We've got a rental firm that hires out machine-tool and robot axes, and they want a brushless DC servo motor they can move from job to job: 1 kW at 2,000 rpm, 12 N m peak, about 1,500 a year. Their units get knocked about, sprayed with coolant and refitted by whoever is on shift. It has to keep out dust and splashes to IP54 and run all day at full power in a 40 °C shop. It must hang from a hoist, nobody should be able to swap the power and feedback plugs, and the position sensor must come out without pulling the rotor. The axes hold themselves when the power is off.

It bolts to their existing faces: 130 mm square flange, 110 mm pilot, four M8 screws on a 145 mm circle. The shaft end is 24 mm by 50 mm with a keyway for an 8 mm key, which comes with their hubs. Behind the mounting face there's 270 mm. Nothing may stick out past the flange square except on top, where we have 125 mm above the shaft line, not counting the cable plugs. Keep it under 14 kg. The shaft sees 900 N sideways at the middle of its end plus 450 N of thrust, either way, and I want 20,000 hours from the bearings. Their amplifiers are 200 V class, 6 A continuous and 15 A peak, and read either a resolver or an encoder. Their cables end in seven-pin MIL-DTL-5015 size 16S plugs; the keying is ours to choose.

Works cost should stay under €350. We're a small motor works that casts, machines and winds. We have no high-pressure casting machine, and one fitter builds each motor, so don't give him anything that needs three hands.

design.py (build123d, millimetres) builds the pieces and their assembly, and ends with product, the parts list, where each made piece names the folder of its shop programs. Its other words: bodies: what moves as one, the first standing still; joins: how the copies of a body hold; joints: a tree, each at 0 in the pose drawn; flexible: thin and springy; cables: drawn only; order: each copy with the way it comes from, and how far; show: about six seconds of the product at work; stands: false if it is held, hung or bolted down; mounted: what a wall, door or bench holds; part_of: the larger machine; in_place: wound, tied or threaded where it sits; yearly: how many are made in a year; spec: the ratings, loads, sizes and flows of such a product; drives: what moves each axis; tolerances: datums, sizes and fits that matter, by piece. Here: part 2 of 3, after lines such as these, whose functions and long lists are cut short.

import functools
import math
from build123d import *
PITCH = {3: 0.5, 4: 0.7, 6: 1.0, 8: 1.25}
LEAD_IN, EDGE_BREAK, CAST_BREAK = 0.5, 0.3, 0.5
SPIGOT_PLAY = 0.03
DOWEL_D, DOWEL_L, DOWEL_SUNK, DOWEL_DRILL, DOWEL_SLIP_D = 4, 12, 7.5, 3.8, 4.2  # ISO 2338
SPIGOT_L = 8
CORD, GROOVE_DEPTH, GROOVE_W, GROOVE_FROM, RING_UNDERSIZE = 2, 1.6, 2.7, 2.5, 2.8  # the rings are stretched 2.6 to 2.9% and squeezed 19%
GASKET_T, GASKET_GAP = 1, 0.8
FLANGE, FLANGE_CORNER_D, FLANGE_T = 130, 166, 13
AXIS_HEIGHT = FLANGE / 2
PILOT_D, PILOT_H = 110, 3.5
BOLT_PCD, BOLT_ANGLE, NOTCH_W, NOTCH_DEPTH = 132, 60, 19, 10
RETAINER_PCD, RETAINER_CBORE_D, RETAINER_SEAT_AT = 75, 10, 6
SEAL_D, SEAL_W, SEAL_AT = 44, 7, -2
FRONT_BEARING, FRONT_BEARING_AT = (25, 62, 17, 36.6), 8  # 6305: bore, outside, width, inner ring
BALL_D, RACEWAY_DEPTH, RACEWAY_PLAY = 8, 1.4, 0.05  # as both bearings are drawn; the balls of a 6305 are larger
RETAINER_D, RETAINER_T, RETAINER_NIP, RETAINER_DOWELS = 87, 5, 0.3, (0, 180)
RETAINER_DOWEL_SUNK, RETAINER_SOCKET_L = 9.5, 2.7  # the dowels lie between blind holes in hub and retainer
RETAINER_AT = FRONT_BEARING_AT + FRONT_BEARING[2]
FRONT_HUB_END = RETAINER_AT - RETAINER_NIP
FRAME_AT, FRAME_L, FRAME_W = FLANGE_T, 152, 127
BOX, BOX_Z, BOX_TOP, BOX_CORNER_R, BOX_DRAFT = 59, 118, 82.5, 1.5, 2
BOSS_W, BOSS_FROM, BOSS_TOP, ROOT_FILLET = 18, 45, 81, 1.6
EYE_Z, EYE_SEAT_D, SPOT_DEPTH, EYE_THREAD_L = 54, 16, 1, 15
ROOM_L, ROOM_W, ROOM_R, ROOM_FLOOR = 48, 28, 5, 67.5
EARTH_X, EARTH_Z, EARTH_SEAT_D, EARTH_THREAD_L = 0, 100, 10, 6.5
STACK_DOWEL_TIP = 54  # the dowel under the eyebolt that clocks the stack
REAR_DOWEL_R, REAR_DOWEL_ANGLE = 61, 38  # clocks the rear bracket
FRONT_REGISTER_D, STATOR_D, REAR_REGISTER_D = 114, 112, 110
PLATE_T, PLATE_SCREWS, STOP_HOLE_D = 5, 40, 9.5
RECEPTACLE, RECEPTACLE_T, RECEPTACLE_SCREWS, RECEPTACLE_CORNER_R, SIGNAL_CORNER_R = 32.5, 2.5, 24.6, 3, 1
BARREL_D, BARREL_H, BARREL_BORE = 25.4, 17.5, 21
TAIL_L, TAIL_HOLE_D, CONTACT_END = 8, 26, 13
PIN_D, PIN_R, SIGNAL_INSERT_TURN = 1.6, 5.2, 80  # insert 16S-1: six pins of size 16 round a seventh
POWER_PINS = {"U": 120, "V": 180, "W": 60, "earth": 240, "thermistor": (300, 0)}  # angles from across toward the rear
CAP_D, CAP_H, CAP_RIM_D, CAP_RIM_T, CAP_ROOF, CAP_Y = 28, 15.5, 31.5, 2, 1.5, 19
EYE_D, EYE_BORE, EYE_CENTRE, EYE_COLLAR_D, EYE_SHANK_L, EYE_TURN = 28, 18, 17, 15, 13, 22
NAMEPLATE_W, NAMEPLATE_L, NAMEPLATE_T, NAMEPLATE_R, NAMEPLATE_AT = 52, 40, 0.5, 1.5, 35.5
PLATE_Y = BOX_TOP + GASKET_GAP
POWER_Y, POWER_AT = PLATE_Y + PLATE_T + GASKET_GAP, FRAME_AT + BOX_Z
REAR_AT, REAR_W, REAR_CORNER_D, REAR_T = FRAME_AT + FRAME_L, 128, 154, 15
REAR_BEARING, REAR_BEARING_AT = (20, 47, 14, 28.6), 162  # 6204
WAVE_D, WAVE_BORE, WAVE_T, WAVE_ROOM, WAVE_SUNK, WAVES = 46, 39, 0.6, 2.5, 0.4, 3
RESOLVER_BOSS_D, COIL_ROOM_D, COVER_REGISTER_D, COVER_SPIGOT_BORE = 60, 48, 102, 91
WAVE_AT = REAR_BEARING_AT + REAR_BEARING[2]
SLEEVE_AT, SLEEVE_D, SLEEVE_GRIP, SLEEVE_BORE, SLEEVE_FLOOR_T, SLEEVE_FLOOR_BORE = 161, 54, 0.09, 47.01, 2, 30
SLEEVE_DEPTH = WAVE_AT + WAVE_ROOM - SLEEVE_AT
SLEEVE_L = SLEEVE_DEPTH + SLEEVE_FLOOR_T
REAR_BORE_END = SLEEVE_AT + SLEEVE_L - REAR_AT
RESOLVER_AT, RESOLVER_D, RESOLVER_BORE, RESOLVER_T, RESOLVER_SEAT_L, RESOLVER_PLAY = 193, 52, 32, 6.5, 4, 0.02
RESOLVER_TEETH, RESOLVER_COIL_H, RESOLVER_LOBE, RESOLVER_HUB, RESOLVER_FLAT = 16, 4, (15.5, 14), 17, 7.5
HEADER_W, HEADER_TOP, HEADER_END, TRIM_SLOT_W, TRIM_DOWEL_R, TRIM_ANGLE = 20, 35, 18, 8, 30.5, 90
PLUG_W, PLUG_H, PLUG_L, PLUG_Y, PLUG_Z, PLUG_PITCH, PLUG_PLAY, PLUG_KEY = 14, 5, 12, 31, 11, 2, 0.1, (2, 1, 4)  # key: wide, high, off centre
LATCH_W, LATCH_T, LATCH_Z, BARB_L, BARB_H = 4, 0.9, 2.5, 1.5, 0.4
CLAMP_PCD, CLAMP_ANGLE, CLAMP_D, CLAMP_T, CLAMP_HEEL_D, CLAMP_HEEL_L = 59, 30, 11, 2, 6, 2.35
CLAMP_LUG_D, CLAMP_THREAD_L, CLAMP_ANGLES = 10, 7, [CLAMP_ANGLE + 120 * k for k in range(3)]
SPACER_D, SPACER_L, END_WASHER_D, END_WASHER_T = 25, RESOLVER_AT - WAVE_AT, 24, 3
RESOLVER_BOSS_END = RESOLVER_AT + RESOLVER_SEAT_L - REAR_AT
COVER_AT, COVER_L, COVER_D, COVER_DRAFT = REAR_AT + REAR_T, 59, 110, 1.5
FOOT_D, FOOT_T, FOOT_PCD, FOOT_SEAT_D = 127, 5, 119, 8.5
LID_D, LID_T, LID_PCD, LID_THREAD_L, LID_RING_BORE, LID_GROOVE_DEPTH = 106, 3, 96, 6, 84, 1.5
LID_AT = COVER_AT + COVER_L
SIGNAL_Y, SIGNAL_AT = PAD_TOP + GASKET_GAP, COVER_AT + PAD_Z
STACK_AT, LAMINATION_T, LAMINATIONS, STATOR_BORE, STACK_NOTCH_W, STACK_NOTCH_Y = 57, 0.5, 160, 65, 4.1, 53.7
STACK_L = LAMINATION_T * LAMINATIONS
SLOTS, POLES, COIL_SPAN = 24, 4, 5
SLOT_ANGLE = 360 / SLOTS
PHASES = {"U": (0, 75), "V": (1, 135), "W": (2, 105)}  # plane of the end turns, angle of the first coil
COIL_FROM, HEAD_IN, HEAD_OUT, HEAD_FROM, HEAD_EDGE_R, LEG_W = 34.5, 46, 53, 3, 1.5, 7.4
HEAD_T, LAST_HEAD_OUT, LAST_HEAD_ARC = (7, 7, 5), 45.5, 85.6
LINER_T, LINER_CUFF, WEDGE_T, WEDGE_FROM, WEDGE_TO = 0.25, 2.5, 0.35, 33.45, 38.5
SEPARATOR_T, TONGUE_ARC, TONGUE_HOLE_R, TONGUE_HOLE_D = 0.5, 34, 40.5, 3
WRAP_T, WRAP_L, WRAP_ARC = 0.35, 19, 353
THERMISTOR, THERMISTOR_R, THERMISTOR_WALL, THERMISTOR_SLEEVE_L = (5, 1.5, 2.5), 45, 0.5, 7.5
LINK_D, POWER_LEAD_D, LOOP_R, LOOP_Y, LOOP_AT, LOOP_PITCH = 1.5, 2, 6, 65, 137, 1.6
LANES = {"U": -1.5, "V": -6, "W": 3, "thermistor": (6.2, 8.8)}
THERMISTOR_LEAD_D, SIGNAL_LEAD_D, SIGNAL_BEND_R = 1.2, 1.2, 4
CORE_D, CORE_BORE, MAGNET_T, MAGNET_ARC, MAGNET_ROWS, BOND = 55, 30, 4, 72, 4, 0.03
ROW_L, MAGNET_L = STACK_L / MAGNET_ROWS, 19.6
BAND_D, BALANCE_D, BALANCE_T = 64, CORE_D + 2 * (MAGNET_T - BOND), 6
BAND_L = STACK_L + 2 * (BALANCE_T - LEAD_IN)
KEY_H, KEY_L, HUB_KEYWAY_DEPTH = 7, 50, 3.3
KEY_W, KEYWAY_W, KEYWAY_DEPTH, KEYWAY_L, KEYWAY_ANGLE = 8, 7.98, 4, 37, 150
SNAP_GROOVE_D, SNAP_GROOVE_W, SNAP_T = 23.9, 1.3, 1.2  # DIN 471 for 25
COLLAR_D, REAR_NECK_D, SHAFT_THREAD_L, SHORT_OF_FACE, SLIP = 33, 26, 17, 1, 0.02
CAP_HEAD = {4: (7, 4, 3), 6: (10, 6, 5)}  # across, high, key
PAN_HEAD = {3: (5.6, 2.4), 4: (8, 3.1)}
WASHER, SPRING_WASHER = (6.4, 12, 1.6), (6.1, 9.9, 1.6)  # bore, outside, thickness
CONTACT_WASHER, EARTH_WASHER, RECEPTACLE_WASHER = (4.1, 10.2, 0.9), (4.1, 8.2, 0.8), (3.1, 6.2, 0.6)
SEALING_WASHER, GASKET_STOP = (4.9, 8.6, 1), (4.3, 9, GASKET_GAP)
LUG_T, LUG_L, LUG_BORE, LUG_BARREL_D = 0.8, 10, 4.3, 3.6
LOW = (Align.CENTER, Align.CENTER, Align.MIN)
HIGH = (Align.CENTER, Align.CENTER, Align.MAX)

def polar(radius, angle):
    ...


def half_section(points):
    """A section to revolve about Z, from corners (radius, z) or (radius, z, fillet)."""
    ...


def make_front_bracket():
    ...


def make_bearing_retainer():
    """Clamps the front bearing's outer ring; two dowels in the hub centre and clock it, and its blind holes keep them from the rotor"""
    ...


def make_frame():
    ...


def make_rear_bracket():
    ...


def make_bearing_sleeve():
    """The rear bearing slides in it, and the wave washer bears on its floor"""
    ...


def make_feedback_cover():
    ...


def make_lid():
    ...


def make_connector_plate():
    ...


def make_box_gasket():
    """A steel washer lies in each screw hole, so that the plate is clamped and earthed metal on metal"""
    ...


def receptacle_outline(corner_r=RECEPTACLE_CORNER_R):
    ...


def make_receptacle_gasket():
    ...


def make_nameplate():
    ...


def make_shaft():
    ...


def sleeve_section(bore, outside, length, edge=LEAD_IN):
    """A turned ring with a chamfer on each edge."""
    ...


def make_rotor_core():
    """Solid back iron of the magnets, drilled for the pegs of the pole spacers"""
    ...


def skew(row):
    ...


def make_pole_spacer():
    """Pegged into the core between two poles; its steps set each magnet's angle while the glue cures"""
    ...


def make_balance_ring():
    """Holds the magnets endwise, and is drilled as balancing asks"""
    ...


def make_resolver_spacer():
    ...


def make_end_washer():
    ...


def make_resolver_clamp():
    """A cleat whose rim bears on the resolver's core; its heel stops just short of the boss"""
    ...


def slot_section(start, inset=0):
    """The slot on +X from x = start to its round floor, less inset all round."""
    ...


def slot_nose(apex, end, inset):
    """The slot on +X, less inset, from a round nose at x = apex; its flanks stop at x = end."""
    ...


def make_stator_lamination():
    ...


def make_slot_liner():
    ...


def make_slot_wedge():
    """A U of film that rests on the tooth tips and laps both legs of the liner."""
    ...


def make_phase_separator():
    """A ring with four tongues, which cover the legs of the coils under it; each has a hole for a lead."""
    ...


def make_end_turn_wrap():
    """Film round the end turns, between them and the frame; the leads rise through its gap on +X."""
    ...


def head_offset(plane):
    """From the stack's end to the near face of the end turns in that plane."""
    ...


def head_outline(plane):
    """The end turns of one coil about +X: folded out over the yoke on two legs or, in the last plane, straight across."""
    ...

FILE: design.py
def coil(plane):
    """One coil about +X: two sides in slots, and a head at each end."""
    near, thick, span = head_offset(plane), HEAD_T[plane], COIL_SPAN * SLOT_ANGLE
    with BuildSketch() as bundle:
        add(slot_nose(COIL_FROM + LINER_T, WEDGE_TO, LINER_T + WEDGE_T))
        add(slot_section(WEDGE_TO, LINER_T))
    with BuildPart() as wound:
        for z in (-near - thick, STACK_L + near):
            extrude(head_outline(plane).moved(Pos(0, 0, z)), amount=thick)
        fillet(wound.edges().filter_by(Plane.XY).filter_by(lambda e: e.bounding_box().size.Z < 0.01), HEAD_EDGE_R)
        with BuildSketch(Plane.XY.offset(-near - thick / 2)):
            with PolarLocations(0, 2, -span / 2, 2 * span):
                add(bundle.sketch)
        extrude(amount=STACK_L + 2 * near + thick)
    return wound.part


def make_coil_u():
    return coil(PHASES["U"][0])


def make_coil_v():
    return coil(PHASES["V"][0])


def make_coil_w():
    return coil(PHASES["W"][0])


def make_thermistor():
    with BuildPart() as sensor:
        Box(*THERMISTOR, align=(Align.MIN, Align.CENTER, Align.CENTER))
    return sensor.part


def make_thermistor_sleeve():
    """Reinforced insulation between the winding and the thermistor: shut at one end, and pressed flat against the end turns."""
    _, thick, wide = THERMISTOR
    with BuildPart() as sleeve:
        with Locations((-THERMISTOR_WALL, 0, 0)):
            Box(THERMISTOR_SLEEVE_L, thick + 2 * THERMISTOR_WALL, wide + 2 * THERMISTOR_WALL, align=(Align.MIN, Align.CENTER, Align.CENTER))
        fillet(sleeve.edges().filter_by(Axis.X), THERMISTOR_WALL)
        Box(THERMISTOR_SLEEVE_L, thick, wide, align=(Align.MIN, Align.CENTER, Align.CENTER), mode=Mode.SUBTRACT)
    return sleeve.part


def make_magnet():
    with BuildPart() as magnet:
        with BuildSketch(Plane.XZ.rotated((0, 0, -MAGNET_ARC / 2))):
            with Locations((CORE_D / 2 + BOND, 0)):
                Rectangle(MAGNET_T - BOND, MAGNET_L, align=(Align.MIN, Align.MIN))
        revolve(axis=Axis.Z, revolution_arc=MAGNET_ARC)
    return magnet.part


def ring(bore, outside, thickness):
    with BuildPart() as plain:
        Cylinder(outside / 2, thickness, align=LOW)
        Cylinder(bore / 2, thickness, align=LOW, mode=Mode.SUBTRACT)
    return plain.part


def make_rotor_band():
    """Runs over the magnets and both balance rings, which it holds when the brass grows with heat"""
    return ring(CORE_D + 2 * MAGNET_T, BAND_D, BAND_L)


def make_rotor_key():
    with BuildPart() as key:
        with BuildSketch(Plane.YZ):
            SlotOverall(KEY_L, KEY_W, rotation=90)
        extrude(amount=KEY_H)
    return key.part


def inner_ring(bore, outside, width, shoulder):
    with BuildPart() as race:
        revolve(sleeve_section(bore, shoulder, width, EDGE_BREAK), Axis.Z)
        with Locations((0, 0, width / 2)):
            Torus((shoulder + BALL_D) / 2 - RACEWAY_DEPTH, BALL_D / 2 + RACEWAY_PLAY, mode=Mode.SUBTRACT)
    return race.part


def outer_ring(bore, outside, width, shoulder):
    with BuildPart() as race:
        revolve(sleeve_section(shoulder + 0.6, outside, width, EDGE_BREAK), Axis.Z)
        with Locations((0, 0, width / 2)):
            Torus((shoulder + BALL_D) / 2 - RACEWAY_DEPTH, BALL_D / 2)
        with Locations((0, 0, 0), (0, 0, width)):
            Cylinder(0.43 * outside, 0.6, mode=Mode.SUBTRACT)
    return race.part


def make_snap_ring():
    with BuildPart() as snap:
        with BuildSketch():
            with Locations((-0.6, 0)):
                Circle(SNAP_GROOVE_D / 2 + 2.4)
            with PolarLocations(SNAP_GROOVE_D / 2 + 2.2, 2, -12, 48):
                Circle(2.3)
                Circle(1, mode=Mode.SUBTRACT)
            Circle(SNAP_GROOVE_D / 2, mode=Mode.SUBTRACT)
            Rectangle(SNAP_GROOVE_D, 1.8, align=(Align.MIN, Align.CENTER), mode=Mode.SUBTRACT)
        extrude(amount=SNAP_T)
    return snap.part


def make_wave_washer():
    rise, steps = WAVE_ROOM + WAVE_SUNK - WAVE_T, 6
    with BuildPart() as washer:
        for half_wave in range(2 * WAVES):
            for step in range(half_wave * steps, (half_wave + 1) * steps + 1):
                with BuildSketch(Plane.XZ.rotated((0, 0, step * 180 / WAVES / steps))):
                    with Locations((WAVE_BORE / 2, rise * (1 - math.cos(step * math.pi / steps)) / 2)):
                        Rectangle((WAVE_D - WAVE_BORE) / 2, WAVE_T, align=(Align.MIN, Align.MIN))
            loft()
    return washer.part


def make_shaft_seal():
    lip, case = FRONT_BEARING[0] / 2 - 0.15, SEAL_D / 2
    with BuildPart() as seal:
        revolve(half_section([(case - 0.5, 0), (case, 0.5), (case, SEAL_W), (case - 2, SEAL_W), (case - 2, 3), (lip + 3, 3), (lip + 3, 6), (lip + 0.8, 6.2),
                              (lip, 5), (lip + 1.2, 2.5), (lip + 0.5, 1), (lip + 2, 1), (lip + 3, 0.3), (lip + 4, 0.3), (lip + 4.5, 1.5),
                              (case - 3.2, 1.5), (case - 2.7, 0)]), Axis.Z)
    return seal.part


def o_ring(bore):
    with BuildPart() as cord:
        Torus((bore + CORD) / 2, CORD / 2)
    return cord.part


def make_dowel():
    with BuildPart() as dowel:
        Cylinder(DOWEL_D / 2, DOWEL_L, align=LOW)
        chamfer(dowel.edges().filter_by(GeomType.CIRCLE), DOWEL_D / 10)
    return dowel.part


def plug_outline(play=0):
    """The resolver's plug seen from the rear, with the key on its underside."""
    wide, high, off_centre = PLUG_KEY
    with BuildSketch() as outline:
        Rectangle(PLUG_W + 2 * play, PLUG_H + 2 * play)
        with Locations((off_centre, -PLUG_H / 2)):
            Rectangle(wide + 2 * play, 2 * (high + play))
    return outline.sketch


def make_resolver_plug():
    """Six ways, keyed and latched; it passes through the receptacle's hole in the cover."""
    arm = HEADER_TOP - PLUG_Y + PLUG_PLAY
    with BuildPart() as plug:
        extrude(plug_outline(), amount=PLUG_L)
        with BuildSketch(Plane.YZ):
            Polygon((PLUG_H / 2, PLUG_L), (PLUG_H / 2, PLUG_L - BARB_L), (arm, PLUG_L - BARB_L), (arm, LATCH_Z + BARB_L), (arm - PLUG_PLAY - BARB_H, LATCH_Z + BARB_L),
                    (arm, LATCH_Z), (arm + LATCH_T, LATCH_Z), (arm + LATCH_T, PLUG_L), align=None)
        extrude(amount=LATCH_W / 2, both=True)
    return plug.part


def make_resolver_stator():
    """Toothed core, insulators, a coil on each tooth, and a six-way header; a slot under it takes the dowel, with 3.7 degrees of trim each way."""
    outside, bore = (RESOLVER_D - RESOLVER_PLAY) / 2, RESOLVER_BORE / 2
    yoke = outside - 4
    with BuildPart() as stator:
        with BuildSketch():
            Circle(outside)
            Circle(yoke, mode=Mode.SUBTRACT)
            with PolarLocations(bore, RESOLVER_TEETH):
                Rectangle(yoke - bore + 1, 2.5, align=(Align.MIN, Align.CENTER))
                Rectangle(1, 4.6, align=(Align.MIN, Align.CENTER))
        extrude(amount=RESOLVER_T)
        with BuildSketch(Plane.XY.offset(-RESOLVER_COIL_H)):
            Circle(yoke + 1.5)
            Circle(yoke, mode=Mode.SUBTRACT)
        extrude(amount=RESOLVER_T + 2 * RESOLVER_COIL_H)
        with Locations((0, 0, RESOLVER_T / 2)), PolarLocations((bore + yoke) / 2 + 0.5, RESOLVER_TEETH):
            Box(3.4, 5.4, RESOLVER_T + RESOLVER_COIL_H)
        with Locations((0, yoke + 0.5, RESOLVER_T)):
            Box(HEADER_W, HEADER_TOP - yoke - 0.5, HEADER_END - RESOLVER_T, align=(Align.CENTER, Align.MIN, Align.MIN))
        with Locations((0, TRIM_DOWEL_R, RESOLVER_T)):
            Box(TRIM_SLOT_W, DOWEL_D + 1, RESOLVER_SEAT_L + DOWEL_L - DOWEL_SUNK + 1 - RESOLVER_T, align=LOW, mode=Mode.SUBTRACT)
        extrude(plug_outline(PLUG_PLAY).moved(Pos(0, PLUG_Y, PLUG_Z)), amount=PLUG_L, mode=Mode.SUBTRACT)
        with Locations((0, HEADER_TOP, PLUG_Z + LATCH_Z + BARB_L + PLUG_PLAY)):
            Box(LATCH_W + 1, 2 * (BARB_H + PLUG_PLAY), 2 * BARB_L, align=HIGH, mode=Mode.SUBTRACT)
    return stator.part


def make_resolver_rotor():
    """Two lobes, for the motor's two pole pairs."""
    with BuildPart() as rotor:
        with BuildSketch():
            Ellipse(*RESOLVER_LOBE)
        extrude(amount=RESOLVER_T)
        with BuildSketch():
            Circle(RESOLVER_HUB / 2)
            with Locations((RESOLVER_FLAT, 0)):
                Rectangle(RESOLVER_HUB, RESOLVER_HUB, align=(Align.MIN, Align.CENTER), mode=Mode.SUBTRACT)
        extrude(amount=RESOLVER_T, mode=Mode.SUBTRACT)
    return rotor.part


def receptacle(corner_r, insert_turn=0, earth=None):
    """Square flange, keyed barrel with its coupling thread, and seven crimp contacts; z = 0 under the flange. A strap bonds the pin at the angle earth to the shell."""
    floor = BARREL_H - 12
    with BuildPart() as shell:
        extrude(receptacle_outline(corner_r), amount=RECEPTACLE_T)
        Cylinder(BARREL_D / 2, BARREL_H, align=LOW)
        Cylinder(BARREL_D / 2 + 0.7, 2 * RECEPTACLE_T - LEAD_IN, align=LOW)
        Cylinder(BARREL_D / 2, TAIL_L, align=HIGH)
        with Locations((0, 0, floor)):
            Cylinder(BARREL_BORE / 2, BARREL_H, align=LOW, mode=Mode.SUBTRACT)
            with Locations((0, BARREL_BORE / 2)):
                Box(2, 2, BARREL_H - floor - 1, align=LOW)
        with Locations((0, 0, -CONTACT_END), *[(*polar(PIN_R, -insert_turn - 60 * k), -CONTACT_END) for k in range(6)]):
            Cylinder(PIN_D / 2, CONTACT_END + BARREL_H - 3, align=LOW)
            Cylinder(PIN_D / 2 + 0.5, CONTACT_END, align=LOW)
        if earth is not None:
            with Locations((0, 0, -TAIL_L)), PolarLocations(PIN_R, 1, -earth):
                Box(BARREL_D / 2 - PIN_R - LEAD_IN, PIN_D, LEAD_IN, align=(Align.MIN, Align.CENTER, Align.MAX))
    return shell.part


def make_power_receptacle():
    return receptacle(RECEPTACLE_CORNER_R, earth=POWER_PINS["earth"])


def make_feedback_receptacle():
    return receptacle(SIGNAL_CORNER_R, SIGNAL_INSERT_TURN)


def make_dust_cap():
    body, bore, rim = CAP_D / 2, BARREL_D / 2 - 0.02, CAP_RIM_D / 2
    with BuildPart() as cap:
        revolve(half_section([(0, 0), (bore, 0), (bore, CAP_ROOF - CAP_H + LEAD_IN), (bore + LEAD_IN, CAP_ROOF - CAP_H), (body, CAP_ROOF - CAP_H),
                              (body, CAP_ROOF - CAP_RIM_T, 0.5), (rim, CAP_ROOF - CAP_RIM_T, 0.6), (rim, CAP_ROOF, 0.6), (0, CAP_ROOF)]), Axis.Z)
    return cap.part


def make_eyebolt():
    collar = EYE_COLLAR_D / 2
    with BuildPart() as eye:
        revolve(half_section([(0, -EYE_SHANK_L), (3.3, -EYE_SHANK_L), (4, 0.7 - EYE_SHANK_L), (4, 0), (collar, 0), (collar, 1.5, 0.6), (collar - 2, 2.5, 1.5),
                              (collar - 2.5, 6.5, 2), (0, 7.5)]), Axis.Z)
        with Locations((0, 0, EYE_CENTRE)):
            Torus((EYE_D + EYE_BORE) / 4, (EYE_D - EYE_BORE) / 4, rotation=(90, 0, 0))
    return eye.part


def make_earth_lug():
    with BuildPart() as lug:
        with BuildSketch():
            Circle(PAN_HEAD[4][0] / 2)
            Rectangle(LUG_BARREL_D - 1, LUG_L - 3, align=(Align.CENTER, Align.MAX))
            Circle(LUG_BORE / 2, mode=Mode.SUBTRACT)
        extrude(amount=LUG_T)
        with BuildSketch(Plane.XZ.offset(PAN_HEAD[4][0] / 2 + 0.2)):
            with Locations((0, LUG_BARREL_D / 2)):
                Circle(LUG_BARREL_D / 2)
        extrude(amount=LUG_L - PAN_HEAD[4][0] / 2 - 0.2)
    return lug.part


def shank(d, length):
    tip = 0.12 * d
    return [(0, -length), (d / 2 - tip, -length), (d / 2, tip - length), (d / 2, 0)]


def cap_screw(d, length):
    across, high, key = CAP_HEAD[d]
    with BuildPart() as screw:
        revolve(half_section([*shank(d, length), (across / 2, 0), (across / 2, 0.9 * high), (0.45 * across, high), (0, high)]), Axis.Z)
        with BuildSketch(Plane.XY.offset(high)):
            RegularPolygon(key / 2, 6, major_radius=False)
        extrude(amount=-0.55 * high, mode=Mode.SUBTRACT)
    return screw.part


def pan_screw(d, length):
    across, high = PAN_HEAD[d]
    with BuildPart() as screw:
        revolve(half_section([*shank(d, length), (across / 2, 0), (across / 2, 0.85 * high, 0.5 * high), (0.2 * across, high), (0, high)]), Axis.Z)
        with Locations((0, 0, high)), PolarLocations(0, 2, 0, 180):
            Box(0.55 * across, 0.2 * d, 0.55 * high, align=HIGH, mode=Mode.SUBTRACT)
    return screw.part


def make_spring_washer():
    bore, outside, thickness = SPRING_WASHER
    with BuildPart() as washer:
        add(ring(bore, outside, thickness))
        Box(outside, 0.5, thickness, align=(Align.MIN, Align.CENTER, Align.MIN), mode=Mode.SUBTRACT)
    return washer.part


def point(across, up, behind):
    """A point of the product, measured from the shaft's line and the mounting face."""
    return [behind, across, AXIS_HEIGHT + up]


def on_axis(behind, angle=0, radius=0):
    """The place of a piece whose Z points to the rear, turned by angle about the shaft and moved out by radius."""
    return Plane(point(0, 0, behind), x_dir=(0, 1, 0), z_dir=(1, 0, 0)).location * Rot(0, 0, angle) * Pos(radius, 0, 0)


def on_top(behind, up, across=0):
    """The place of a piece that stands upright, with its X across the motor and its Y to the front."""
    return Location(point(across, up, behind), (0, 0, 90))


def four(first):
    return [first + 90 * k for k in range(4)]


def square(behind, up, side):
    return [on_top(behind + a * side / 2, up, b * side / 2) for a in (-1, 1) for b in (-1, 1)]


def copies(name, count, first=1):
    return [f"{name}-{k}" for k in range(first, first + count)]


FORWARD = Rot(180, 0, 0)
SLOT_ANGLES = [SLOT_ANGLE * (k + 0.5) for k in range(SLOTS)]
MAGNET_PLACES = [(STACK_AT + row * ROW_L + (ROW_L - MAGNET_L) / 2, KEYWAY_ANGLE + skew(row) + pole * 360 / POLES) for row in range(MAGNET_ROWS) for pole in range(POLES)]
POLE_GAPS = four(KEYWAY_ANGLE + 180 / POLES)
STACK_END = STACK_AT + STACK_L
SEPARATOR_PLACES = [(at, first - 45) for plane, first in (PHASES["U"], PHASES["V"])
                    for at in (STACK_AT - head_offset(plane + 1), STACK_END + head_offset(plane + 1) - SEPARATOR_T)]
LEAD_GAP = PHASES["V"][1] - 45  # between the first and the last coil of phase V, under the frame's window
THERMISTOR_AT = STACK_END + head_offset(1) + THERMISTOR[2] / 2 + THERMISTOR_WALL
THERMISTOR_SEAT = on_axis(THERMISTOR_AT, LEAD_GAP - SLOT_ANGLE / 2, THERMISTOR_R) * Pos(THERMISTOR_WALL, (LEG_W + THERMISTOR[1]) / 2 + THERMISTOR_WALL, 0)
RING_FROM = GROOVE_FROM + GROOVE_W / 2
GROOVE_FLOORS = {"Front": FRONT_REGISTER_D - 2 * GROOVE_DEPTH, "Rear": REAR_REGISTER_D - 2 * GROOVE_DEPTH, "Cover": COVER_REGISTER_D - 2 * GROOVE_DEPTH}
SQUEEZE = (GASKET_T - GASKET_GAP) / 2
EARTH_Y, EARTH_AT = ROOM_FLOOR - SPOT_DEPTH, FRAME_AT + EARTH_Z
CLAMP_AT = RESOLVER_AT + RESOLVER_T

if __name__ == "__main__":
    lamination, liner, wedge, separator = make_stator_lamination(), make_slot_liner(), make_slot_wedge(), make_phase_separator()
    wrap, pole_spacer, dowel = make_end_turn_wrap(), make_pole_spacer(), make_dowel()
    coil_u, coil_v, coil_w, magnet = make_coil_u(), make_coil_v(), make_coil_w(), make_magnet()
    balance_ring, clamp, receptacle_gasket, dust_cap = make_balance_ring(), make_resolver_clamp(), make_receptacle_gasket(), make_dust_cap()
    bolt, washer, spring_washer = cap_screw(6, 20), ring(*WASHER), make_spring_washer()
    contact_washer, receptacle_washer, sealing_washer, gasket_stop = ring(*CONTACT_WASHER), ring(*RECEPTACLE_WASHER), ring(*SEALING_WASHER), ring(*GASKET_STOP)
    retainer_screw, pan_m4x12, pan_m3x8, pan_m3x10 = cap_screw(4, 25), pan_screw(4, 12), pan_screw(3, 8), pan_screw(3, 10)
    bolt_seats = [on_axis(NOTCH_DEPTH, a, BOLT_PCD / 2) * FORWARD for a in four(BOLT_ANGLE)]
    bolt_seats += [on_axis(COVER_AT - NOTCH_DEPTH, a, BOLT_PCD / 2) for a in four(BOLT_ANGLE)]
    retainer_seats = [on_axis(RETAINER_SEAT_AT, a, RETAINER_PCD / 2) * FORWARD for a in four(45)]
    assembly = Compound(children=[
        on_axis(FRAME_AT) * make_frame(),  # Frame-1
        on_axis(0) * make_front_bracket(),  # Front bracket-1
        on_axis(REAR_AT) * make_rear_bracket(),  # Rear bracket-1
        on_axis(SLEEVE_AT) * make_bearing_sleeve(),  # Bearing sleeve-1
        on_axis(COVER_AT) * make_feedback_cover(),  # Feedback cover-1
        on_axis(LID_AT) * make_lid(),  # Lid-1
        on_axis(LID_AT - LID_GROOVE_DEPTH / 2) * o_ring(LID_RING_BORE),  # Lid O-ring-1
        on_axis(RETAINER_AT + RETAINER_T) * FORWARD * make_bearing_retainer(),  # Bearing retainer-1
        *[on_axis(STACK_AT + k * LAMINATION_T) * lamination for k in range(LAMINATIONS)],  # Stator lamination
        *[on_axis(STACK_AT - LINER_CUFF, a) * liner for a in SLOT_ANGLES],  # Slot liner
        *[on_axis(STACK_AT - LINER_CUFF, a) * wedge for a in SLOT_ANGLES],  # Slot wedge
        *[on_axis(STACK_AT, a) * coil_u for a in four(PHASES["U"][1])],  # Stator coil U
        *[on_axis(STACK_AT, a) * coil_v for a in four(PHASES["V"][1])],  # Stator coil V
        *[on_axis(STACK_AT, a) * coil_w for a in four(PHASES["W"][1])],  # Stator coil W
        *[on_axis(at, a) * separator for at, a in SEPARATOR_PLACES],  # Phase separator
        *[on_axis(at, LEAD_GAP) * wrap for at in (STACK_AT - WRAP_L, STACK_END)],  # End-turn wrap
        THERMISTOR_SEAT * make_thermistor(),  # Thermistor-1
        THERMISTOR_SEAT * make_thermistor_sleeve(),  # Thermistor sleeve-1
        on_axis(0, KEYWAY_ANGLE) * make_shaft(),  # Shaft-1
        on_axis(STACK_AT + STACK_L / 2, KEYWAY_ANGLE, CORE_BORE / 2 - KEYWAY_DEPTH) * make_rotor_key(),  # Rotor key-1
        on_axis(STACK_AT, KEYWAY_ANGLE) * make_rotor_core(),  # Rotor core-1
        *[on_axis(at) * balance_ring for at in (STACK_AT - BALANCE_T, STACK_END)],  # Balance ring
        *[on_axis(STACK_AT, a) * pole_spacer for a in POLE_GAPS],  # Pole spacer
        *[on_axis(at, a) * magnet for at, a in MAGNET_PLACES],  # Rotor magnet
        on_axis(STACK_AT + (STACK_L - BAND_L) / 2) * make_rotor_band(),  # Rotor band-1
        on_axis(FRONT_BEARING_AT) * inner_ring(*FRONT_BEARING),  # Front bearing inner ring-1
        on_axis(FRONT_BEARING_AT) * outer_ring(*FRONT_BEARING),  # Front bearing outer ring-1
        on_axis(REAR_BEARING_AT) * inner_ring(*REAR_BEARING),  # Rear bearing inner ring-1
        on_axis(REAR_BEARING_AT) * outer_ring(*REAR_BEARING),  # Rear bearing outer ring-1
        on_axis(FRONT_BEARING_AT - SNAP_T) * make_snap_ring(),  # Snap ring-1
        on_axis(WAVE_AT - WAVE_SUNK / 2) * make_wave_washer(),  # Wave washer-1
        on_axis(SEAL_AT) * make_shaft_seal(),  # Shaft seal-1
        on_axis(FRAME_AT + RING_FROM) * o_ring(GROOVE_FLOORS["Front"]),  # Front O-ring-1
        on_axis(REAR_AT - RING_FROM) * o_ring(GROOVE_FLOORS["Rear"]),  # Rear O-ring-1
        on_axis(COVER_AT + RING_FROM) * o_ring(GROOVE_FLOORS["Cover"]),  # Cover O-ring-1
        on_axis(WAVE_AT) * make_resolver_spacer(),  # Resolver spacer-1
        on_axis(RESOLVER_AT, KEYWAY_ANGLE) * make_resolver_rotor(),  # Resolver rotor-1
        on_axis(RESOLVER_AT) * make_resolver_stator(),  # Resolver stator-1
        on_axis(RESOLVER_AT + PLUG_Z) * Pos(0, PLUG_Y, 0) * make_resolver_plug(),  # Resolver plug-1
        on_axis(CLAMP_AT) * make_end_washer(),  # End washer-1
        *[on_axis(CLAMP_AT, a, CLAMP_PCD / 2) * clamp for a in CLAMP_ANGLES],  # Resolver clamp
        on_top(POWER_AT, BOX_TOP - SQUEEZE) * make_box_gasket(),  # Box gasket-1
        *[seat * gasket_stop for seat in square(POWER_AT, BOX_TOP, PLATE_SCREWS)],  # Gasket stop washer
        on_top(POWER_AT, PLATE_Y) * make_connector_plate(),  # Connector plate-1
        *[on_top(at, y - GASKET_T + SQUEEZE) * receptacle_gasket for at, y in ((POWER_AT, POWER_Y), (SIGNAL_AT, SIGNAL_Y))],  # Receptacle gasket
        on_top(POWER_AT, POWER_Y) * make_power_receptacle(),  # Power receptacle-1
        on_top(SIGNAL_AT, SIGNAL_Y) * make_feedback_receptacle(),  # Feedback receptacle-1
        *[on_top(at, y + CAP_Y) * dust_cap for at, y in ((POWER_AT, POWER_Y), (SIGNAL_AT, SIGNAL_Y))],  # Dust cap
        on_top(FRAME_AT + EYE_Z, BOSS_TOP - SPOT_DEPTH) * Rot(0, 0, EYE_TURN) * make_eyebolt(),  # Eyebolt-1
        on_top(NAMEPLATE_AT, FRAME_W / 2) * make_nameplate(),  # Nameplate-1
        on_top(EARTH_AT, EARTH_Y, EARTH_X) * make_earth_lug(),  # Earth lug-1
        on_top(EARTH_AT, EARTH_Y + LUG_T + EARTH_WASHER[2], EARTH_X) * pan_screw(4, 6),  # Earth screw-1
        on_top(FRAME_AT + EYE_Z, STACK_DOWEL_TIP) * dowel,  # Dowel-1
        on_axis(REAR_AT - DOWEL_SUNK, REAR_DOWEL_ANGLE, REAR_DOWEL_R) * dowel,  # Dowel-2
        on_axis(REAR_AT + RESOLVER_BOSS_END - DOWEL_SUNK, TRIM_ANGLE, TRIM_DOWEL_R) * dowel,  # Dowel-3
        *[on_axis(FRONT_HUB_END - RETAINER_DOWEL_SUNK, a, RETAINER_PCD / 2) * dowel for a in RETAINER_DOWELS],  # Dowel
        *[seat * washer for seat in bolt_seats],  # Bolt washer
        *[seat * Pos(0, 0, WASHER[2]) * spring_washer for seat in bolt_seats],  # Spring washer
        *[seat * Pos(0, 0, WASHER[2] + SPRING_WASHER[2]) * bolt for seat in bolt_seats[:4]],  # Front bolt
        *[seat * Pos(0, 0, WASHER[2] + SPRING_WASHER[2]) * bolt for seat in bolt_seats[4:]],  # Rear bolt
        on_axis(CLAMP_AT + END_WASHER_T) * spring_washer,  # Spring washer-9

        on_axis(CLAMP_AT + END_WASHER_T + SPRING_WASHER[2]) * bolt,  # Resolver screw-1
        *[seat * sealing_washer for seat in retainer_seats],  # Sealing washer
        *[seat * Pos(0, 0, SEALING_WASHER[2]) * retainer_screw for seat in retainer_seats],  # Retainer screw, thread lock
        *[on_axis(CLAMP_AT + CLAMP_T, a, CLAMP_PCD / 2) * pan_m3x10 for a in CLAMP_ANGLES],  # Clamp screw, thread lock
        *[on_axis(COVER_AT + FOOT_T - SPOT_DEPTH, a, FOOT_PCD / 2) * pan_m4x12 for a in four(45)],  # Cover screw, thread lock
        *[on_axis(LID_AT + LID_T, a, LID_PCD / 2) * pan_m3x8 for a in four(45)],  # Lid screw, thread lock
        *[seat * contact_washer for seat in square(POWER_AT, PLATE_Y + PLATE_T, PLATE_SCREWS)],  # Contact washer
        on_top(EARTH_AT, EARTH_Y + LUG_T, EARTH_X) * ring(*EARTH_WASHER),  # Earth contact washer-1
        *[seat * pan_m4x12 for seat in square(POWER_AT, PLATE_Y + PLATE_T + CONTACT_WASHER[2], PLATE_SCREWS)],  # Plate screw
        *[seat * receptacle_washer for seat in square(POWER_AT, POWER_Y + RECEPTACLE_T, RECEPTACLE_SCREWS)],  # Receptacle contact washer
        *[seat * pan_m3x10 for seat in square(POWER_AT, POWER_Y + RECEPTACLE_T + RECEPTACLE_WASHER[2], RECEPTACLE_SCREWS)],  # Receptacle screw, thread lock
        *[seat * pan_m3x10 for seat in square(SIGNAL_AT, SIGNAL_Y + RECEPTACLE_T, RECEPTACLE_SCREWS)],  # Receptacle screw, thread lock
    ])

BACK, FRONT, UP, DOWN = [1, 0, 0], [-1, 0, 0], [0, 0, 1], [0, 0, -1]
PAINT, BLACK_STEEL = "#45464b paint", "blackened steel"
WIRE = "stator coil of enamelled copper wire, class 180, 25 turns of 3 x 0.63 mm, varnished"
RESOLVER = "variable-reluctance resolver, size 21, 2X, 4 V 5 kHz, ratio 0.5, with a keyed six-way header; the sine is zero with the lobes on the header's line"
RECEPTACLE_TYPE = "square-flange receptacle MIL-DTL-5015, shell 16S, insert 16S-1: 7 crimp pins of size 16, 13 A 500 V"
STACK = copies("Stator lamination", LAMINATIONS)


def outward(angle):
    return [0, *polar(1, angle)]


def put(names, way, travel):
    return {"put": [names] if isinstance(names, str) else names, "from": way, "travel": travel}


def slots_of(phase):
    """The numbers of the slots that hold that phase, two for each coil."""
    return [int((a + way * COIL_SPAN * SLOT_ANGLE / 2) % 360 // SLOT_ANGLE) + 1 for a in four(PHASES[phase][1]) for way in (-1, 1)]


def wind(phase):
    """The inserter pushes a phase's wedges into their slots in the stroke that draws its coils in."""
    return [put([f"Slot wedge-{slot}" for slot in slots_of(phase)], FRONT, 110), {"put": copies(f"Stator coil {phase}", POLES), "in_place": "wound"}]


def lead(d, finish, *stations):
    return {"d": d, "finish": finish, "through": [["housing", at, way] for at, way in stations]}


def head_at(phase):
    """The middle of that phase's rear end turns."""
    plane = PHASES[phase][0]
    return STACK_END + head_offset(plane) + HEAD_T[plane] / 2


def contact(angle, up=POWER_Y, behind=POWER_AT):
    """The station at which a lead enters a receptacle's contact."""
    across, back = polar(PIN_R, angle)
    return point(across, up - CONTACT_END, behind + back), UP


def loop(lane):
    """Stations of a lead's slack in the frame's window: a turn and a quarter from its lowest point, rising in its lane."""
    quarters = [(-1, 0, FRONT), (0, -1, UP), (1, 0, BACK), (0, 1, DOWN)]
    return [(point(lane - (5 - q) * LOOP_PITCH / 4, LOOP_Y + du * LOOP_R, LOOP_AT + db * LOOP_R), way) for q in range(6) for du, db, way in [quarters[q % 4]]]


def phase_lead(phase, colour):
    """U leaves the top of its end turns. V and W rise through the gap between two V coils, W from a hole in the separator."""
    side, last = -POWER_LEAD_D * 2 / 3, STACK_END + head_offset(2)
    starts = {"U": [(point(side, HEAD_OUT, head_at("U")), UP)],
              "V": [(point(side, (HEAD_IN + HEAD_OUT) / 2, last - LOOP_R + POWER_LEAD_D * 3 / 4), UP), (point(side, HEAD_OUT, last - LOOP_R + POWER_LEAD_D * 3 / 4), UP)],
              "W": [(point(0, TONGUE_HOLE_R, last), FRONT), (point(side, TONGUE_HOLE_R + LOOP_R, last - SEPARATOR_T - LOOP_R), UP),
                    (point(side, HEAD_OUT, last - SEPARATOR_T - LOOP_R), UP)]}
    return lead(POWER_LEAD_D, colour, *starts[phase], *loop(LANES[phase]), contact(POWER_PINS[phase]))


def thermistor_lead(k):
    _, across, up = (THERMISTOR_SEAT * Pos(THERMISTOR[0], 0, 0)).position - Vector(point(0, 0, 0))
    at = THERMISTOR_AT + (k - 0.5) * THERMISTOR_LEAD_D
    return lead(THERMISTOR_LEAD_D, "blue plastic", *[(point(across, y, at), UP) for y in (up, HEAD_OUT + WRAP_T)], *loop(LANES["thermistor"][k]), contact(POWER_PINS["thermistor"][k]))


def earth_lead():
    """Its slack lies level in the side of the box's room."""
    up, at, far = ROOM_FLOOR + POWER_LEAD_D, EARTH_AT + LUG_L, -ROOM_L / 2 + LOOP_R + 2 * POWER_LEAD_D
    (end_at, end_across, _), _ = contact(POWER_PINS["earth"])
    return lead(POWER_LEAD_D, "green plastic", (point(EARTH_X, EARTH_Y + LUG_BARREL_D / 2, at), BACK), (point(EARTH_X - LOOP_R, up + POWER_LEAD_D, at + LOOP_R), outward(180)),
                (point(far, up, at + 1.5 * LOOP_R), outward(180)), (point(far - LOOP_R, up, at + LOOP_R / 2), FRONT), (point(far, up, at - LOOP_R / 2), outward(0)),
                (point(end_across - LOOP_R, up, end_at), outward(0)), contact(POWER_PINS["earth"]))


def jumper(phase, k):
    """Joins two neighbouring coils of one phase in series, against each other; phase W begins against U and V."""
    gap, radius = PHASES[phase][1] + 45 + 90 * k, (COIL_FROM + LAST_HEAD_OUT if phase == "W" else HEAD_IN + HEAD_OUT) / 2
    return lead(LINK_D, "copper", *[(point(*polar(radius, gap + way * 3.2), head_at(phase)), outward(gap + 90)) for way in (-1, 1)])


def star_link(phase):
    """From the last coil of phase U or V to the last of W; that of U passes a hole in the separator."""
    gap, radius = PHASES["U"][1] - 45, TONGUE_HOLE_R if phase == "U" else HEAD_IN - LINK_D / 2
    return lead(LINK_D, "copper", (point(*polar(radius, gap - (phase == "U")), head_at(phase)), BACK), (point(*polar(radius, gap), STACK_END + head_offset(2)), BACK))


def resolver_lead(k, colour, pin):
    """From the plug to the receptacle in a short bow, which can't reach the turning parts."""
    across, at, r = (k - 2.5) * PLUG_PITCH, RESOLVER_AT + PLUG_Z + PLUG_L, SIGNAL_BEND_R
    (end_at, end_across, _), _ = end = contact(SIGNAL_INSERT_TURN + 60 * pin, SIGNAL_Y, SIGNAL_AT)
    return lead(SIGNAL_LEAD_D, f"{colour} plastic", (point(across, PLUG_Y, at), BACK), (point(across, PLUG_Y + 1.5 * r, at + 3 * r), UP),
                (point((across + end_across) / 2, PLUG_Y + 3 * r, (end_at + at + 3 * r) / 2), FRONT), end)


def skin(d, z):
    return [-d / 2, 0, z]


def fit(d, z, size, **words):
    return {"at": skin(d, z), "size": size, **words}


def face(d, z, place):
    return {"at": skin(d, z), "place": place}


def groove(register_d, z):
    return fit(register_d - 2 * GROOVE_DEPTH, z, "h9")


def flanks(width, x, z, place):
    return [{"at": [x, way * width / 2, z], "place": place} for way in (-1, 1)]


product = {
    "name": "Brushless servo motor, 1 kW, 2,000 rpm",
    "yearly": 1500,
    "part_of": "machine tool or robot axis",
    "stands": False,
    "mounted": ["Front bracket-1"],
    "pieces": {
        "Frame": {"folder": "frame", "material": "aluminium A356", "finish": PAINT},
        "Front bracket": {"folder": "front_bracket", "material": "cast iron", "finish": "#524f48 paint"},
        "Rear bracket": {"folder": "rear_bracket", "material": "aluminium A356", "finish": PAINT},
        "Bearing sleeve": {"folder": "bearing_sleeve", "material": "steel C45", "finish": "steel"},
        "Feedback cover": {"folder": "feedback_cover", "material": "aluminium A356", "finish": PAINT},
        "Lid": {"folder": "lid", "material": "aluminium 5052-H32", "finish": PAINT},
        "Connector plate": {"folder": "connector_plate", "material": "aluminium 5052-H32", "finish": PAINT},
        "Nameplate": {"folder": "nameplate", "material": "aluminium 5052-H32", "finish": "black paint"},
        "Bearing retainer": {"folder": "bearing_retainer", "material": "structural steel S355", "finish": "zinc steel"},
        "Shaft": {"folder": "shaft", "material": "steel C45", "finish": "steel"},
        "Rotor core": {"folder": "rotor_core", "material": "steel C45", "finish": "steel"},
        "Pole spacer": {"folder": "pole_spacer", "material": "PPS-GF40", "finish": "#6b5a45 plastic"},
        "Balance ring": {"folder": "balance_ring", "material": "brass C360", "finish": "brass"},
        "Resolver spacer": {"folder": "resolver_spacer", "material": "free-cutting steel 11SMnPb30", "finish": BLACK_STEEL},
        "End washer": {"folder": "end_washer", "material": "free-cutting steel 11SMnPb30", "finish": "zinc steel"},
        "Resolver clamp": {"folder": "resolver_clamp", "material": "free-cutting steel 11SMnPb30", "finish": "zinc steel"},
        "Stator lamination": {"folder": "stator_lamination", "material": "electrical steel M400-50A", "finish": "steel"},
        # Liners, wedges, separators and wraps are class F laminate, polyester film faced with aramid
        "Slot liner": {"folder": "slot_liner", "material": "PET", "finish": "#ece6d2 plastic"},
        "Slot wedge": {"folder": "slot_wedge", "material": "PET", "finish": "#d9c9a0 plastic"},
        "Phase separator": {"folder": "phase_separator", "material": "PET", "finish": "#ece6d2 plastic"},
        "End-turn wrap": {"folder": "end_turn_wrap", "material": "PET", "finish": "#ece6d2 plastic"},
        "Box gasket": {"folder": "box_gasket", "material": "rubber NBR", "finish": "black rubber"},
        "Receptacle gasket": {"folder": "receptacle_gasket", "material": "rubber NBR", "finish": "black rubber"},
        "Stator coil U": {"bought": WIRE + ", 0.335 m a turn", "material": "copper", "finish": "copper", "grams": 70},
        "Stator coil V": {"bought": WIRE + ", 0.365 m a turn", "material": "copper", "finish": "copper", "grams": 76},
        "Stator coil W": {"bought": WIRE + ", 0.34 m a turn", "material": "copper", "finish": "copper", "grams": 71},
        "Thermistor": {"bought": "PTC thermistor 150 C, DIN 44081, with two double-insulated leads", "material": "ceramic", "finish": "blue plastic", "grams": 0.2},
        "Thermistor sleeve": {"bought": "double shrink cap of polyester and aramid film, class F, 0.5 wall, 5 kV", "material": "PET", "finish": "white plastic", "grams": 0.1},
        "Rotor magnet": {"bought": "sintered NdFeB arc magnet N35SH, R27.5 x 4 x 19.6, 72 degrees", "material": "neodymium", "finish": "nickel", "grams": 22},
        "Rotor band": {"bought": "glass-fibre banding tape with epoxy, class H, 0.5 thick as wound", "material": "glass fibre", "finish": "#b9b070 plastic", "grams": 17},
        "Rotor key": {"bought": "parallel key DIN 6885 A 8 x 7 x 50", "material": "steel", "finish": "steel", "grams": 21},
        # Both bearings are sealed (2RS), and ordered filled with polyurea motor grease, NLGI 2, base oil 115 mm2/s at 40 C and 12 at 100 C.
        "Front bearing inner ring": {"bought": "BEARING 6305"},
        "Front bearing outer ring": {"bought": "BEARING 6305"},
        "Rear bearing inner ring": {"bought": "BEARING 6204"},
        "Rear bearing outer ring": {"bought": "BEARING 6204"},
        "Snap ring": {"bought": "circlip DIN 471 25 x 1.2", "material": "spring steel", "finish": BLACK_STEEL, "grams": 2, "flexible": True},
        "Wave washer": {"bought": "bearing preload wave washer 39 x 46 x 0.6, 3 waves, 4.2 high, 125 N at 2.5", "material": "spring steel", "finish": BLACK_STEEL, "grams": 2.2, "flexible": True},
        "Shaft seal": {"bought": "radial shaft lip seal 25 x 44 x 7, NBR", "material": "rubber NBR", "finish": "black rubber", "grams": 12},
        # The spigots' O-rings are drawn as they sit, stretched onto their grooves' floors
        **{f"{place} O-ring": {"bought": f"ORING {floor - RING_UNDERSIZE:g}x{CORD}"} for place, floor in GROOVE_FLOORS.items()},
        "Lid O-ring": {"bought": f"ORING {LID_RING_BORE}x{CORD}"},
        "Dowel": {"bought": f"ISO2338 {DOWEL_D}x{DOWEL_L}"},
        "Resolver stator": {"bought": RESOLVER, "material": "steel", "finish": "#8a6a45 plastic", "grams": 65},
        "Resolver rotor": {"bought": RESOLVER, "material": "steel", "finish": "steel", "grams": 23},
        "Resolver plug": {"bought": "six-way crimp plug, 2 mm pitch, keyed and latched, 3 A", "material": "PA6", "finish": "white plastic", "grams": 1},
        # The feedback receptacle's insert is turned, so that the power cable's plug can't go in
        "Power receptacle": {"bought": RECEPTACLE_TYPE + ", earth pin bonded to the shell", "material": "aluminium", "finish": "#3c3c3a paint", "grams": 28},
        "Feedback receptacle": {"bought": RECEPTACLE_TYPE + ", insert in position W", "material": "aluminium", "finish": "#c9c2ab paint", "grams": 24},
        "Dust cap": {"bought": "flanged push-on dust cap for shell 16, LDPE", "material": "LDPE", "finish": "#e8434e plastic", "grams": 2.5},
        "Eyebolt": {"bought": "forged lifting eyebolt M8, eye 18", "material": "steel", "finish": "#c2b285 steel", "grams": 24,
                    "threads": [{"male": True, "d": 8, "pitch": PITCH[8], "from": [0, 0, 0], "to": [0, 0, -EYE_SHANK_L]}]},
        "Earth lug": {"bought": "ring terminal M4, 0.5 to 1.5 mm2, tinned copper", "material": "copper", "finish": "tin", "grams": 0.7},
        "Earth screw": {"bought": "ISO7045 M4x6"},
        "Front bolt": {"bought": "ISO4762 M6x20", "finish": "zinc steel"},
        "Rear bolt": {"bought": "ISO4762 M6x20", "finish": BLACK_STEEL},
        "Resolver screw": {"bought": "ISO4762 M6x20", "finish": "zinc steel"},
        "Bolt washer": {"bought": "ISO7089 M6", "finish": "zinc steel"},
        "Spring washer": {"bought": "spring lock washer DIN 7980 M6", "material": "spring steel", "finish": "zinc steel", "grams": 0.6},
        "Retainer screw, thread lock": {"bought": "ISO4762 M4x25", "finish": BLACK_STEEL},  # tightened to 1.5 N m
        "Clamp screw, thread lock": {"bought": "ISO7045 M3x10"},
        "Cover screw, thread lock": {"bought": "ISO7045 M4x12", "finish": BLACK_STEEL},
        "Plate screw": {"bought": "ISO7045 M4x12", "finish": BLACK_STEEL},
        # Their teeth lock the screws, and bite through the paint to earth the connector plate, both to the frame and to the receptacle's shell.
        "Contact washer": {"bought": "serrated contact washer NF E 25-511 M, M4", "material": "spring steel", "finish": "zinc steel", "grams": 0.45},
        "Earth contact washer": {"bought": "serrated contact washer NF E 25-511 Z, M4", "material": "spring steel", "finish": BLACK_STEEL, "grams": 0.25},
        "Receptacle contact washer": {"bought": "serrated contact washer NF E 25-511 Z, M3", "material": "spring steel", "finish": BLACK_STEEL, "grams": 0.1},
        "Gasket stop washer": {"bought": "ISO7089 M4", "finish": "zinc steel"},
        "Sealing washer": {"bought": "bonded seal M4, 4.9 x 8.6 x 1", "material": "steel", "finish": BLACK_STEEL, "grams": 0.25},
        "Lid screw, thread lock": {"bought": "ISO7045 M3x8", "finish": BLACK_STEEL},
        "Receptacle screw, thread lock": {"bought": "ISO7045 M3x10", "finish": BLACK_STEEL},  # the thread lock also seals the through holes
    },
    "bodies": {
        "housing": ["Frame-1"],
        "rotor": ["Shaft-1", "Rotor key-1", "Rotor core-1", *copies("Balance ring", 2), *copies("Pole spacer", POLES), *copies("Rotor magnet", len(MAGNET_PLACES)), "Rotor band-1",
                  "Front bearing inner ring-1", "Rear bearing inner ring-1", "Snap ring-1", "Resolver spacer-1", "Resolver rotor-1", "End washer-1",
                  "Spring washer-9", "Resolver screw-1"],
    },
    "joins": [
        *[[sheet, "Frame-1", "press"] for sheet in STACK],
        *[[a, b, "glue"] for a, b in zip(STACK, STACK[1:])],
        *[[liner, STACK[0], "glue"] for liner in copies("Slot liner", SLOTS)],
        *[[f"Stator coil {phase}-{k // 2 + 1}", f"{insulation}-{slot}", "glue"]
          for phase in PHASES for k, slot in enumerate(slots_of(phase)) for insulation in ("Slot liner", "Slot wedge")],
        *[[sheet, "Stator coil V-1", "glue"] for sheet in copies("Phase separator", 4)],
        *[[wrap, "Stator coil V-1", "glue"] for wrap in copies("End-turn wrap", 2)],
        ["Thermistor-1", "Thermistor sleeve-1", "glue"],
        ["Thermistor sleeve-1", "Stator coil V-4", "glue"],
        ["Bearing sleeve-1", "Rear bracket-1", "press"],
        *[[dowel, seat, "press"] for dowel, seat in zip(copies("Dowel", 5), ("Frame-1", "Frame-1", "Rear bracket-1", "Front bracket-1", "Front bracket-1"))],
        ["Resolver plug-1", "Resolver stator-1", "snap"],
        ["Rotor core-1", "Shaft-1", "press"],
        *[[name, "Shaft-1", "press"] for name in (*copies("Balance ring", 2), "Front bearing inner ring-1", "Rear bearing inner ring-1")],
        *[[name, "Rotor core-1", "glue"] for name in (*copies("Pole spacer", POLES), *copies("Rotor magnet", len(MAGNET_PLACES)))],
        *[["Rotor band-1", name, "glue"] for name in (*copies("Rotor magnet", POLES), *copies("Balance ring", 2))],
        ["Shaft seal-1", "Front bracket-1", "press"],
        ["Dust cap-1", "Power receptacle-1", "press"],
        ["Dust cap-2", "Feedback receptacle-1", "press"],
        ["Nameplate-1", "Frame-1", "glue"],
    ],
    "joints": [{"name": "shaft", "type": "hinge", "on": "housing", "moves": "rotor", "at": point(0, 0, FRONT_BEARING_AT), "axis": BACK}],
    # Warm, 100 turns a phase in star and 2.35 mWb a pole give 0.96 N m an ampere, and 116 V between lines at 2,000 rpm.
    "drives": [{"joint": "shaft", "by": [STACK[LAMINATIONS // 2], "Rotor core-1"], "rated": 4.77, "peak": 12, "speed": 12000, "brake": False}],
    # Supply, from the amplifier in the machine's cabinet, which also holds the current limit, the fuses and the stop circuit:
    #   three phases, 200 V class, 5 A rated and 12.5 A peak: power receptacle (13 A pins), leads of 1 mm2, four coils a phase, star point;
    #   earth: a pin of the power receptacle that is bonded to its shell, a lead of 1 mm2, ring terminal and screw of its own in the frame;
    #   thermistor, 2.5 V at most, to the amplifier's isolated trip input: two pins of the power receptacle, so that nothing from the winding nears the resolver's lines;
    #   resolver, 4 V 5 kHz 23 mA: feedback receptacle (the cable's screen on its middle pin), three pairs for excitation, sine and cosine, plug.
    "cables": [
        phase_lead("U", "red plastic"), phase_lead("V", "white plastic"), phase_lead("W", "black plastic"),
        *[jumper(phase, k) for phase in PHASES for k in range(POLES - 1)],
        star_link("U"), star_link("V"),
        earth_lead(),
        thermistor_lead(0), thermistor_lead(1),
        *[resolver_lead(k, colour, pin) for k, (colour, pin) in enumerate((("red", 2), ("white", 1), ("yellow", 3), ("blue", 0), ("black", 4), ("orange", 5)))],
    ],
    "order": [
        {"group": "stator", "steps": [
            {"put": STACK[:1]}, *[put(sheet, BACK, 10) for sheet in STACK[1:]],
            put(copies("Slot liner", SLOTS), BACK, 90),
            *wind("U"), put("Phase separator-1", FRONT, 10), put("Phase separator-2", BACK, 10),
            *wind("V"), put("Phase separator-3", FRONT, 10), put("Phase separator-4", BACK, 10), *wind("W"),
            put("Thermistor sleeve-1", outward(LEAD_GAP - SLOT_ANGLE / 2), 15), put("Thermistor-1", outward(LEAD_GAP - SLOT_ANGLE / 2), 15),
            put("End-turn wrap-1", FRONT, 30), put("End-turn wrap-2", BACK, 30)]},
        # The front bearing is clamped in its bracket in full view, and then pressed onto the shaft by a tube that reaches its inner ring through the seal's bore
        {"group": "front", "steps": [
            {"put": ["Front bracket-1"]}, put(copies("Dowel", 2, 4), BACK, 15), put(["Front bearing inner ring-1", "Front bearing outer ring-1"], BACK, 25),
            put("Bearing retainer-1", BACK, 15), put(copies("Sealing washer", 4), FRONT, 10), put(copies("Retainer screw, thread lock", 4), FRONT, 35),
            put("Front O-ring-1", BACK, 20)]},
        {"group": "rotor", "steps": [
            {"put": ["Shaft-1"]}, put("Balance ring-1", BACK, 160), put("Rotor key-1", outward(KEYWAY_ANGLE), 15), put("Rotor core-1", BACK, 150),
            *[put(f"Pole spacer-{k + 1}", outward(a), 15) for k, a in enumerate(POLE_GAPS)],
            *[put(f"Rotor magnet-{k + 1}", outward(a), 15) for k, (_, a) in enumerate(MAGNET_PLACES)],
            put("Balance ring-2", BACK, 70), {"put": ["Rotor band-1"], "in_place": "wound"},
            put(["Rear bearing inner ring-1", "Rear bearing outer ring-1"], BACK, 45), put("@front", FRONT, 85), put("Snap ring-1", FRONT, 65)]},
        # The sleeve is shrunk in and bored to size, true to the frame's spigot; the bracket is washed before dowel, rings and washer go in
        {"group": "rear", "steps": [
            {"put": ["Rear bracket-1"]}, put("Bearing sleeve-1", FRONT, 30), put("Dowel-3", BACK, 15),
            put("Rear O-ring-1", FRONT, 15), put("Cover O-ring-1", BACK, 25), put("Wave washer-1", FRONT, 30)]},
        {"group": "power", "steps": [
            {"put": ["Connector plate-1"]}, put("Receptacle gasket-1", UP, 10), put("Power receptacle-1", UP, 20),
            put(copies("Receptacle contact washer", 4), UP, 20), put(copies("Receptacle screw, thread lock", 4), UP, 25)]},
        {"put": ["Frame-1"]}, put("Dowel-1", UP, 35), put("Dowel-2", BACK, 15), put("@stator", FRONT, 150), put("@rotor", FRONT, 200),
        put(copies("Bolt washer", 4), FRONT, 15), put(copies("Spring washer", 4), FRONT, 15), put(copies("Front bolt", 4), FRONT, 35),
        put("@rear", BACK, 50),
        put(copies("Bolt washer", 4, 5), BACK, 15), put(copies("Spring washer", 4, 5), BACK, 15), put(copies("Rear bolt", 4), BACK, 35),
        put("Shaft seal-1", FRONT, 60),  # over a sleeve that covers the keyway
        put("Resolver spacer-1", BACK, 30), put(["Resolver rotor-1", "Resolver stator-1"], BACK, 20), put("End washer-1", BACK, 10),
        put("Spring washer-9", BACK, 10), put("Resolver screw-1", BACK, 25),
        # Direct current from W to U holds the rotor with its lobes on the header's line; the resolver is trimmed until its sine is zero, and then clamped
        put(copies("Resolver clamp", 3), BACK, 15), put(copies("Clamp screw, thread lock", 3), BACK, 20),
        put("Earth lug-1", UP, 20), put("Earth contact washer-1", UP, 20), put("Earth screw-1", UP, 25), put("Box gasket-1", UP, 10),
        put(copies("Gasket stop washer", 4), UP, 10), put("@power", UP, 20), put(copies("Contact washer", 4), UP, 10), put(copies("Plate screw", 4), UP, 20),
        put("Feedback cover-1", BACK, 40), put(copies("Cover screw, thread lock", 4), BACK, 70),
        put("Receptacle gasket-2", UP, 10), put("Feedback receptacle-1", UP, 20), put(copies("Receptacle screw, thread lock", 4, 5), UP, 25),
        put("Resolver plug-1", BACK, 40),  # it hangs on the receptacle's leads, and is reached through the lid's opening
        put("Lid O-ring-1", BACK, 10), put("Lid-1", BACK, 10), put(copies("Lid screw, thread lock", 4), BACK, 15),
        put("Nameplate-1", UP, 10), put("Eyebolt-1", UP, 20), put(copies("Dust cap", 2), UP, 20),
    ],
    # The lengths that are held leave the wave washer's room between 2.3 and 3 (90 to 140 N), and the resolver's rotor within 0.25 of its stator
    "tolerances": {
        "Front bracket": {"general": "ISO 2768-mK", "datums": [skin(FRAME_W, 0), skin(PILOT_D, -PILOT_H / 2)], "features": [
            fit(PILOT_D, -PILOT_H / 2, "h7"), fit(SEAL_D, SEAL_AT + SEAL_W / 2, "H8"),
            fit(FRONT_BEARING[1], FRONT_BEARING_AT + FRONT_BEARING[2] / 2, "H6", position=0.04, ra=0.8),
            fit(FRONT_REGISTER_D - SPIGOT_PLAY, FLANGE_T + GROOVE_FROM / 2, "h7", position=0.04), groove(FRONT_REGISTER_D, FLANGE_T + RING_FROM),
            face(FRONT_BEARING[1] - 3, FRONT_BEARING_AT, 0.02), face(FRAME_W - 4, FLANGE_T, 0.02)]},
        "Frame": {"general": "ISO 2768-mK", "datums": [skin(FRAME_W - 2, 0), skin(FRONT_REGISTER_D, SPIGOT_L)], "features": [
            fit(FRONT_REGISTER_D, SPIGOT_L, "H7"), fit(STATOR_D, FRAME_L / 2, "H7", position=0.04), fit(REAR_REGISTER_D, FRAME_L - SPIGOT_L, "H7", position=0.04),
            face(FRAME_W - 4, FRAME_L, 0.03)]},
        "Rear bracket": {"general": "ISO 2768-mK", "datums": [skin(FRAME_W - 2, 0), skin(REAR_REGISTER_D - SPIGOT_PLAY, -GROOVE_FROM / 2)], "features": [
            fit(REAR_REGISTER_D - SPIGOT_PLAY, -GROOVE_FROM / 2, "h7"), fit(SLEEVE_D, REAR_BORE_END / 2, "H6", position=0.02),
            fit(RESOLVER_D, RESOLVER_BOSS_END - RESOLVER_SEAT_L / 2, "H6", position=0.03), fit(COVER_REGISTER_D - SPIGOT_PLAY, REAR_T + GROOVE_FROM / 2, "h7"),
            groove(REAR_REGISTER_D, -RING_FROM), groove(COVER_REGISTER_D, REAR_T + RING_FROM),
            face(COIL_ROOM_D + 2, REAR_BORE_END, 0.03), face(COIL_ROOM_D + 2, RESOLVER_AT - REAR_AT, 0.02), face(RESOLVER_BOSS_D - 3, RESOLVER_BOSS_END, 0.03)]},
        "Bearing sleeve": {"general": "ISO 2768-mK", "datums": [skin(COIL_ROOM_D + 2, SLEEVE_L), skin(SLEEVE_D + SLEEVE_GRIP, SLEEVE_L / 2)], "features": [
            fit(SLEEVE_D + SLEEVE_GRIP, SLEEVE_L / 2, "js6"), fit(SLEEVE_BORE, SLEEVE_DEPTH / 2, "H6", position=0.02, ra=0.8), face(WAVE_BORE, SLEEVE_DEPTH, 0.03)]},
        "Feedback cover": {"general": "ISO 2768-mK", "datums": [skin(FOOT_PCD, 0), skin(COVER_REGISTER_D, SPIGOT_L)], "features": [fit(COVER_REGISTER_D, SPIGOT_L, "H8")]},
        "Rotor core": {"general": "ISO 2768-mK", "datums": [skin(COLLAR_D, 0), skin(CORE_BORE, STACK_L / 2)], "features": [
            fit(CORE_BORE, STACK_L / 2, "H7"), fit(CORE_D, STACK_L / 2, "h8", position=0.04), face(COLLAR_D, STACK_L, 0.1),
            *flanks(KEY_W, (CORE_BORE + HUB_KEYWAY_DEPTH) / 2, STACK_L / 2, 0.01)]},
        "Balance ring": {"general": "ISO 2768-mK", "datums": [skin(COLLAR_D, 0), skin(CORE_BORE, BALANCE_T / 2)], "features": [fit(CORE_BORE, BALANCE_T / 2, "H7")]},
        "Resolver spacer": {"general": "ISO 2768-mK", "datums": [skin(SPACER_D - 4, 0), skin(RESOLVER_HUB, SPACER_L / 2)], "features": [
            fit(RESOLVER_HUB, SPACER_L / 2, "H8"), face(SPACER_D - 4, SPACER_L, 0.02)]},
        "Resolver clamp": {"general": "ISO 2768-mK", "datums": [skin(CLAMP_D - 2, 0), skin(CLAMP_D, CLAMP_T / 2)], "features": [face(CLAMP_HEEL_D - 1, -CLAMP_HEEL_L, 0.03)]},
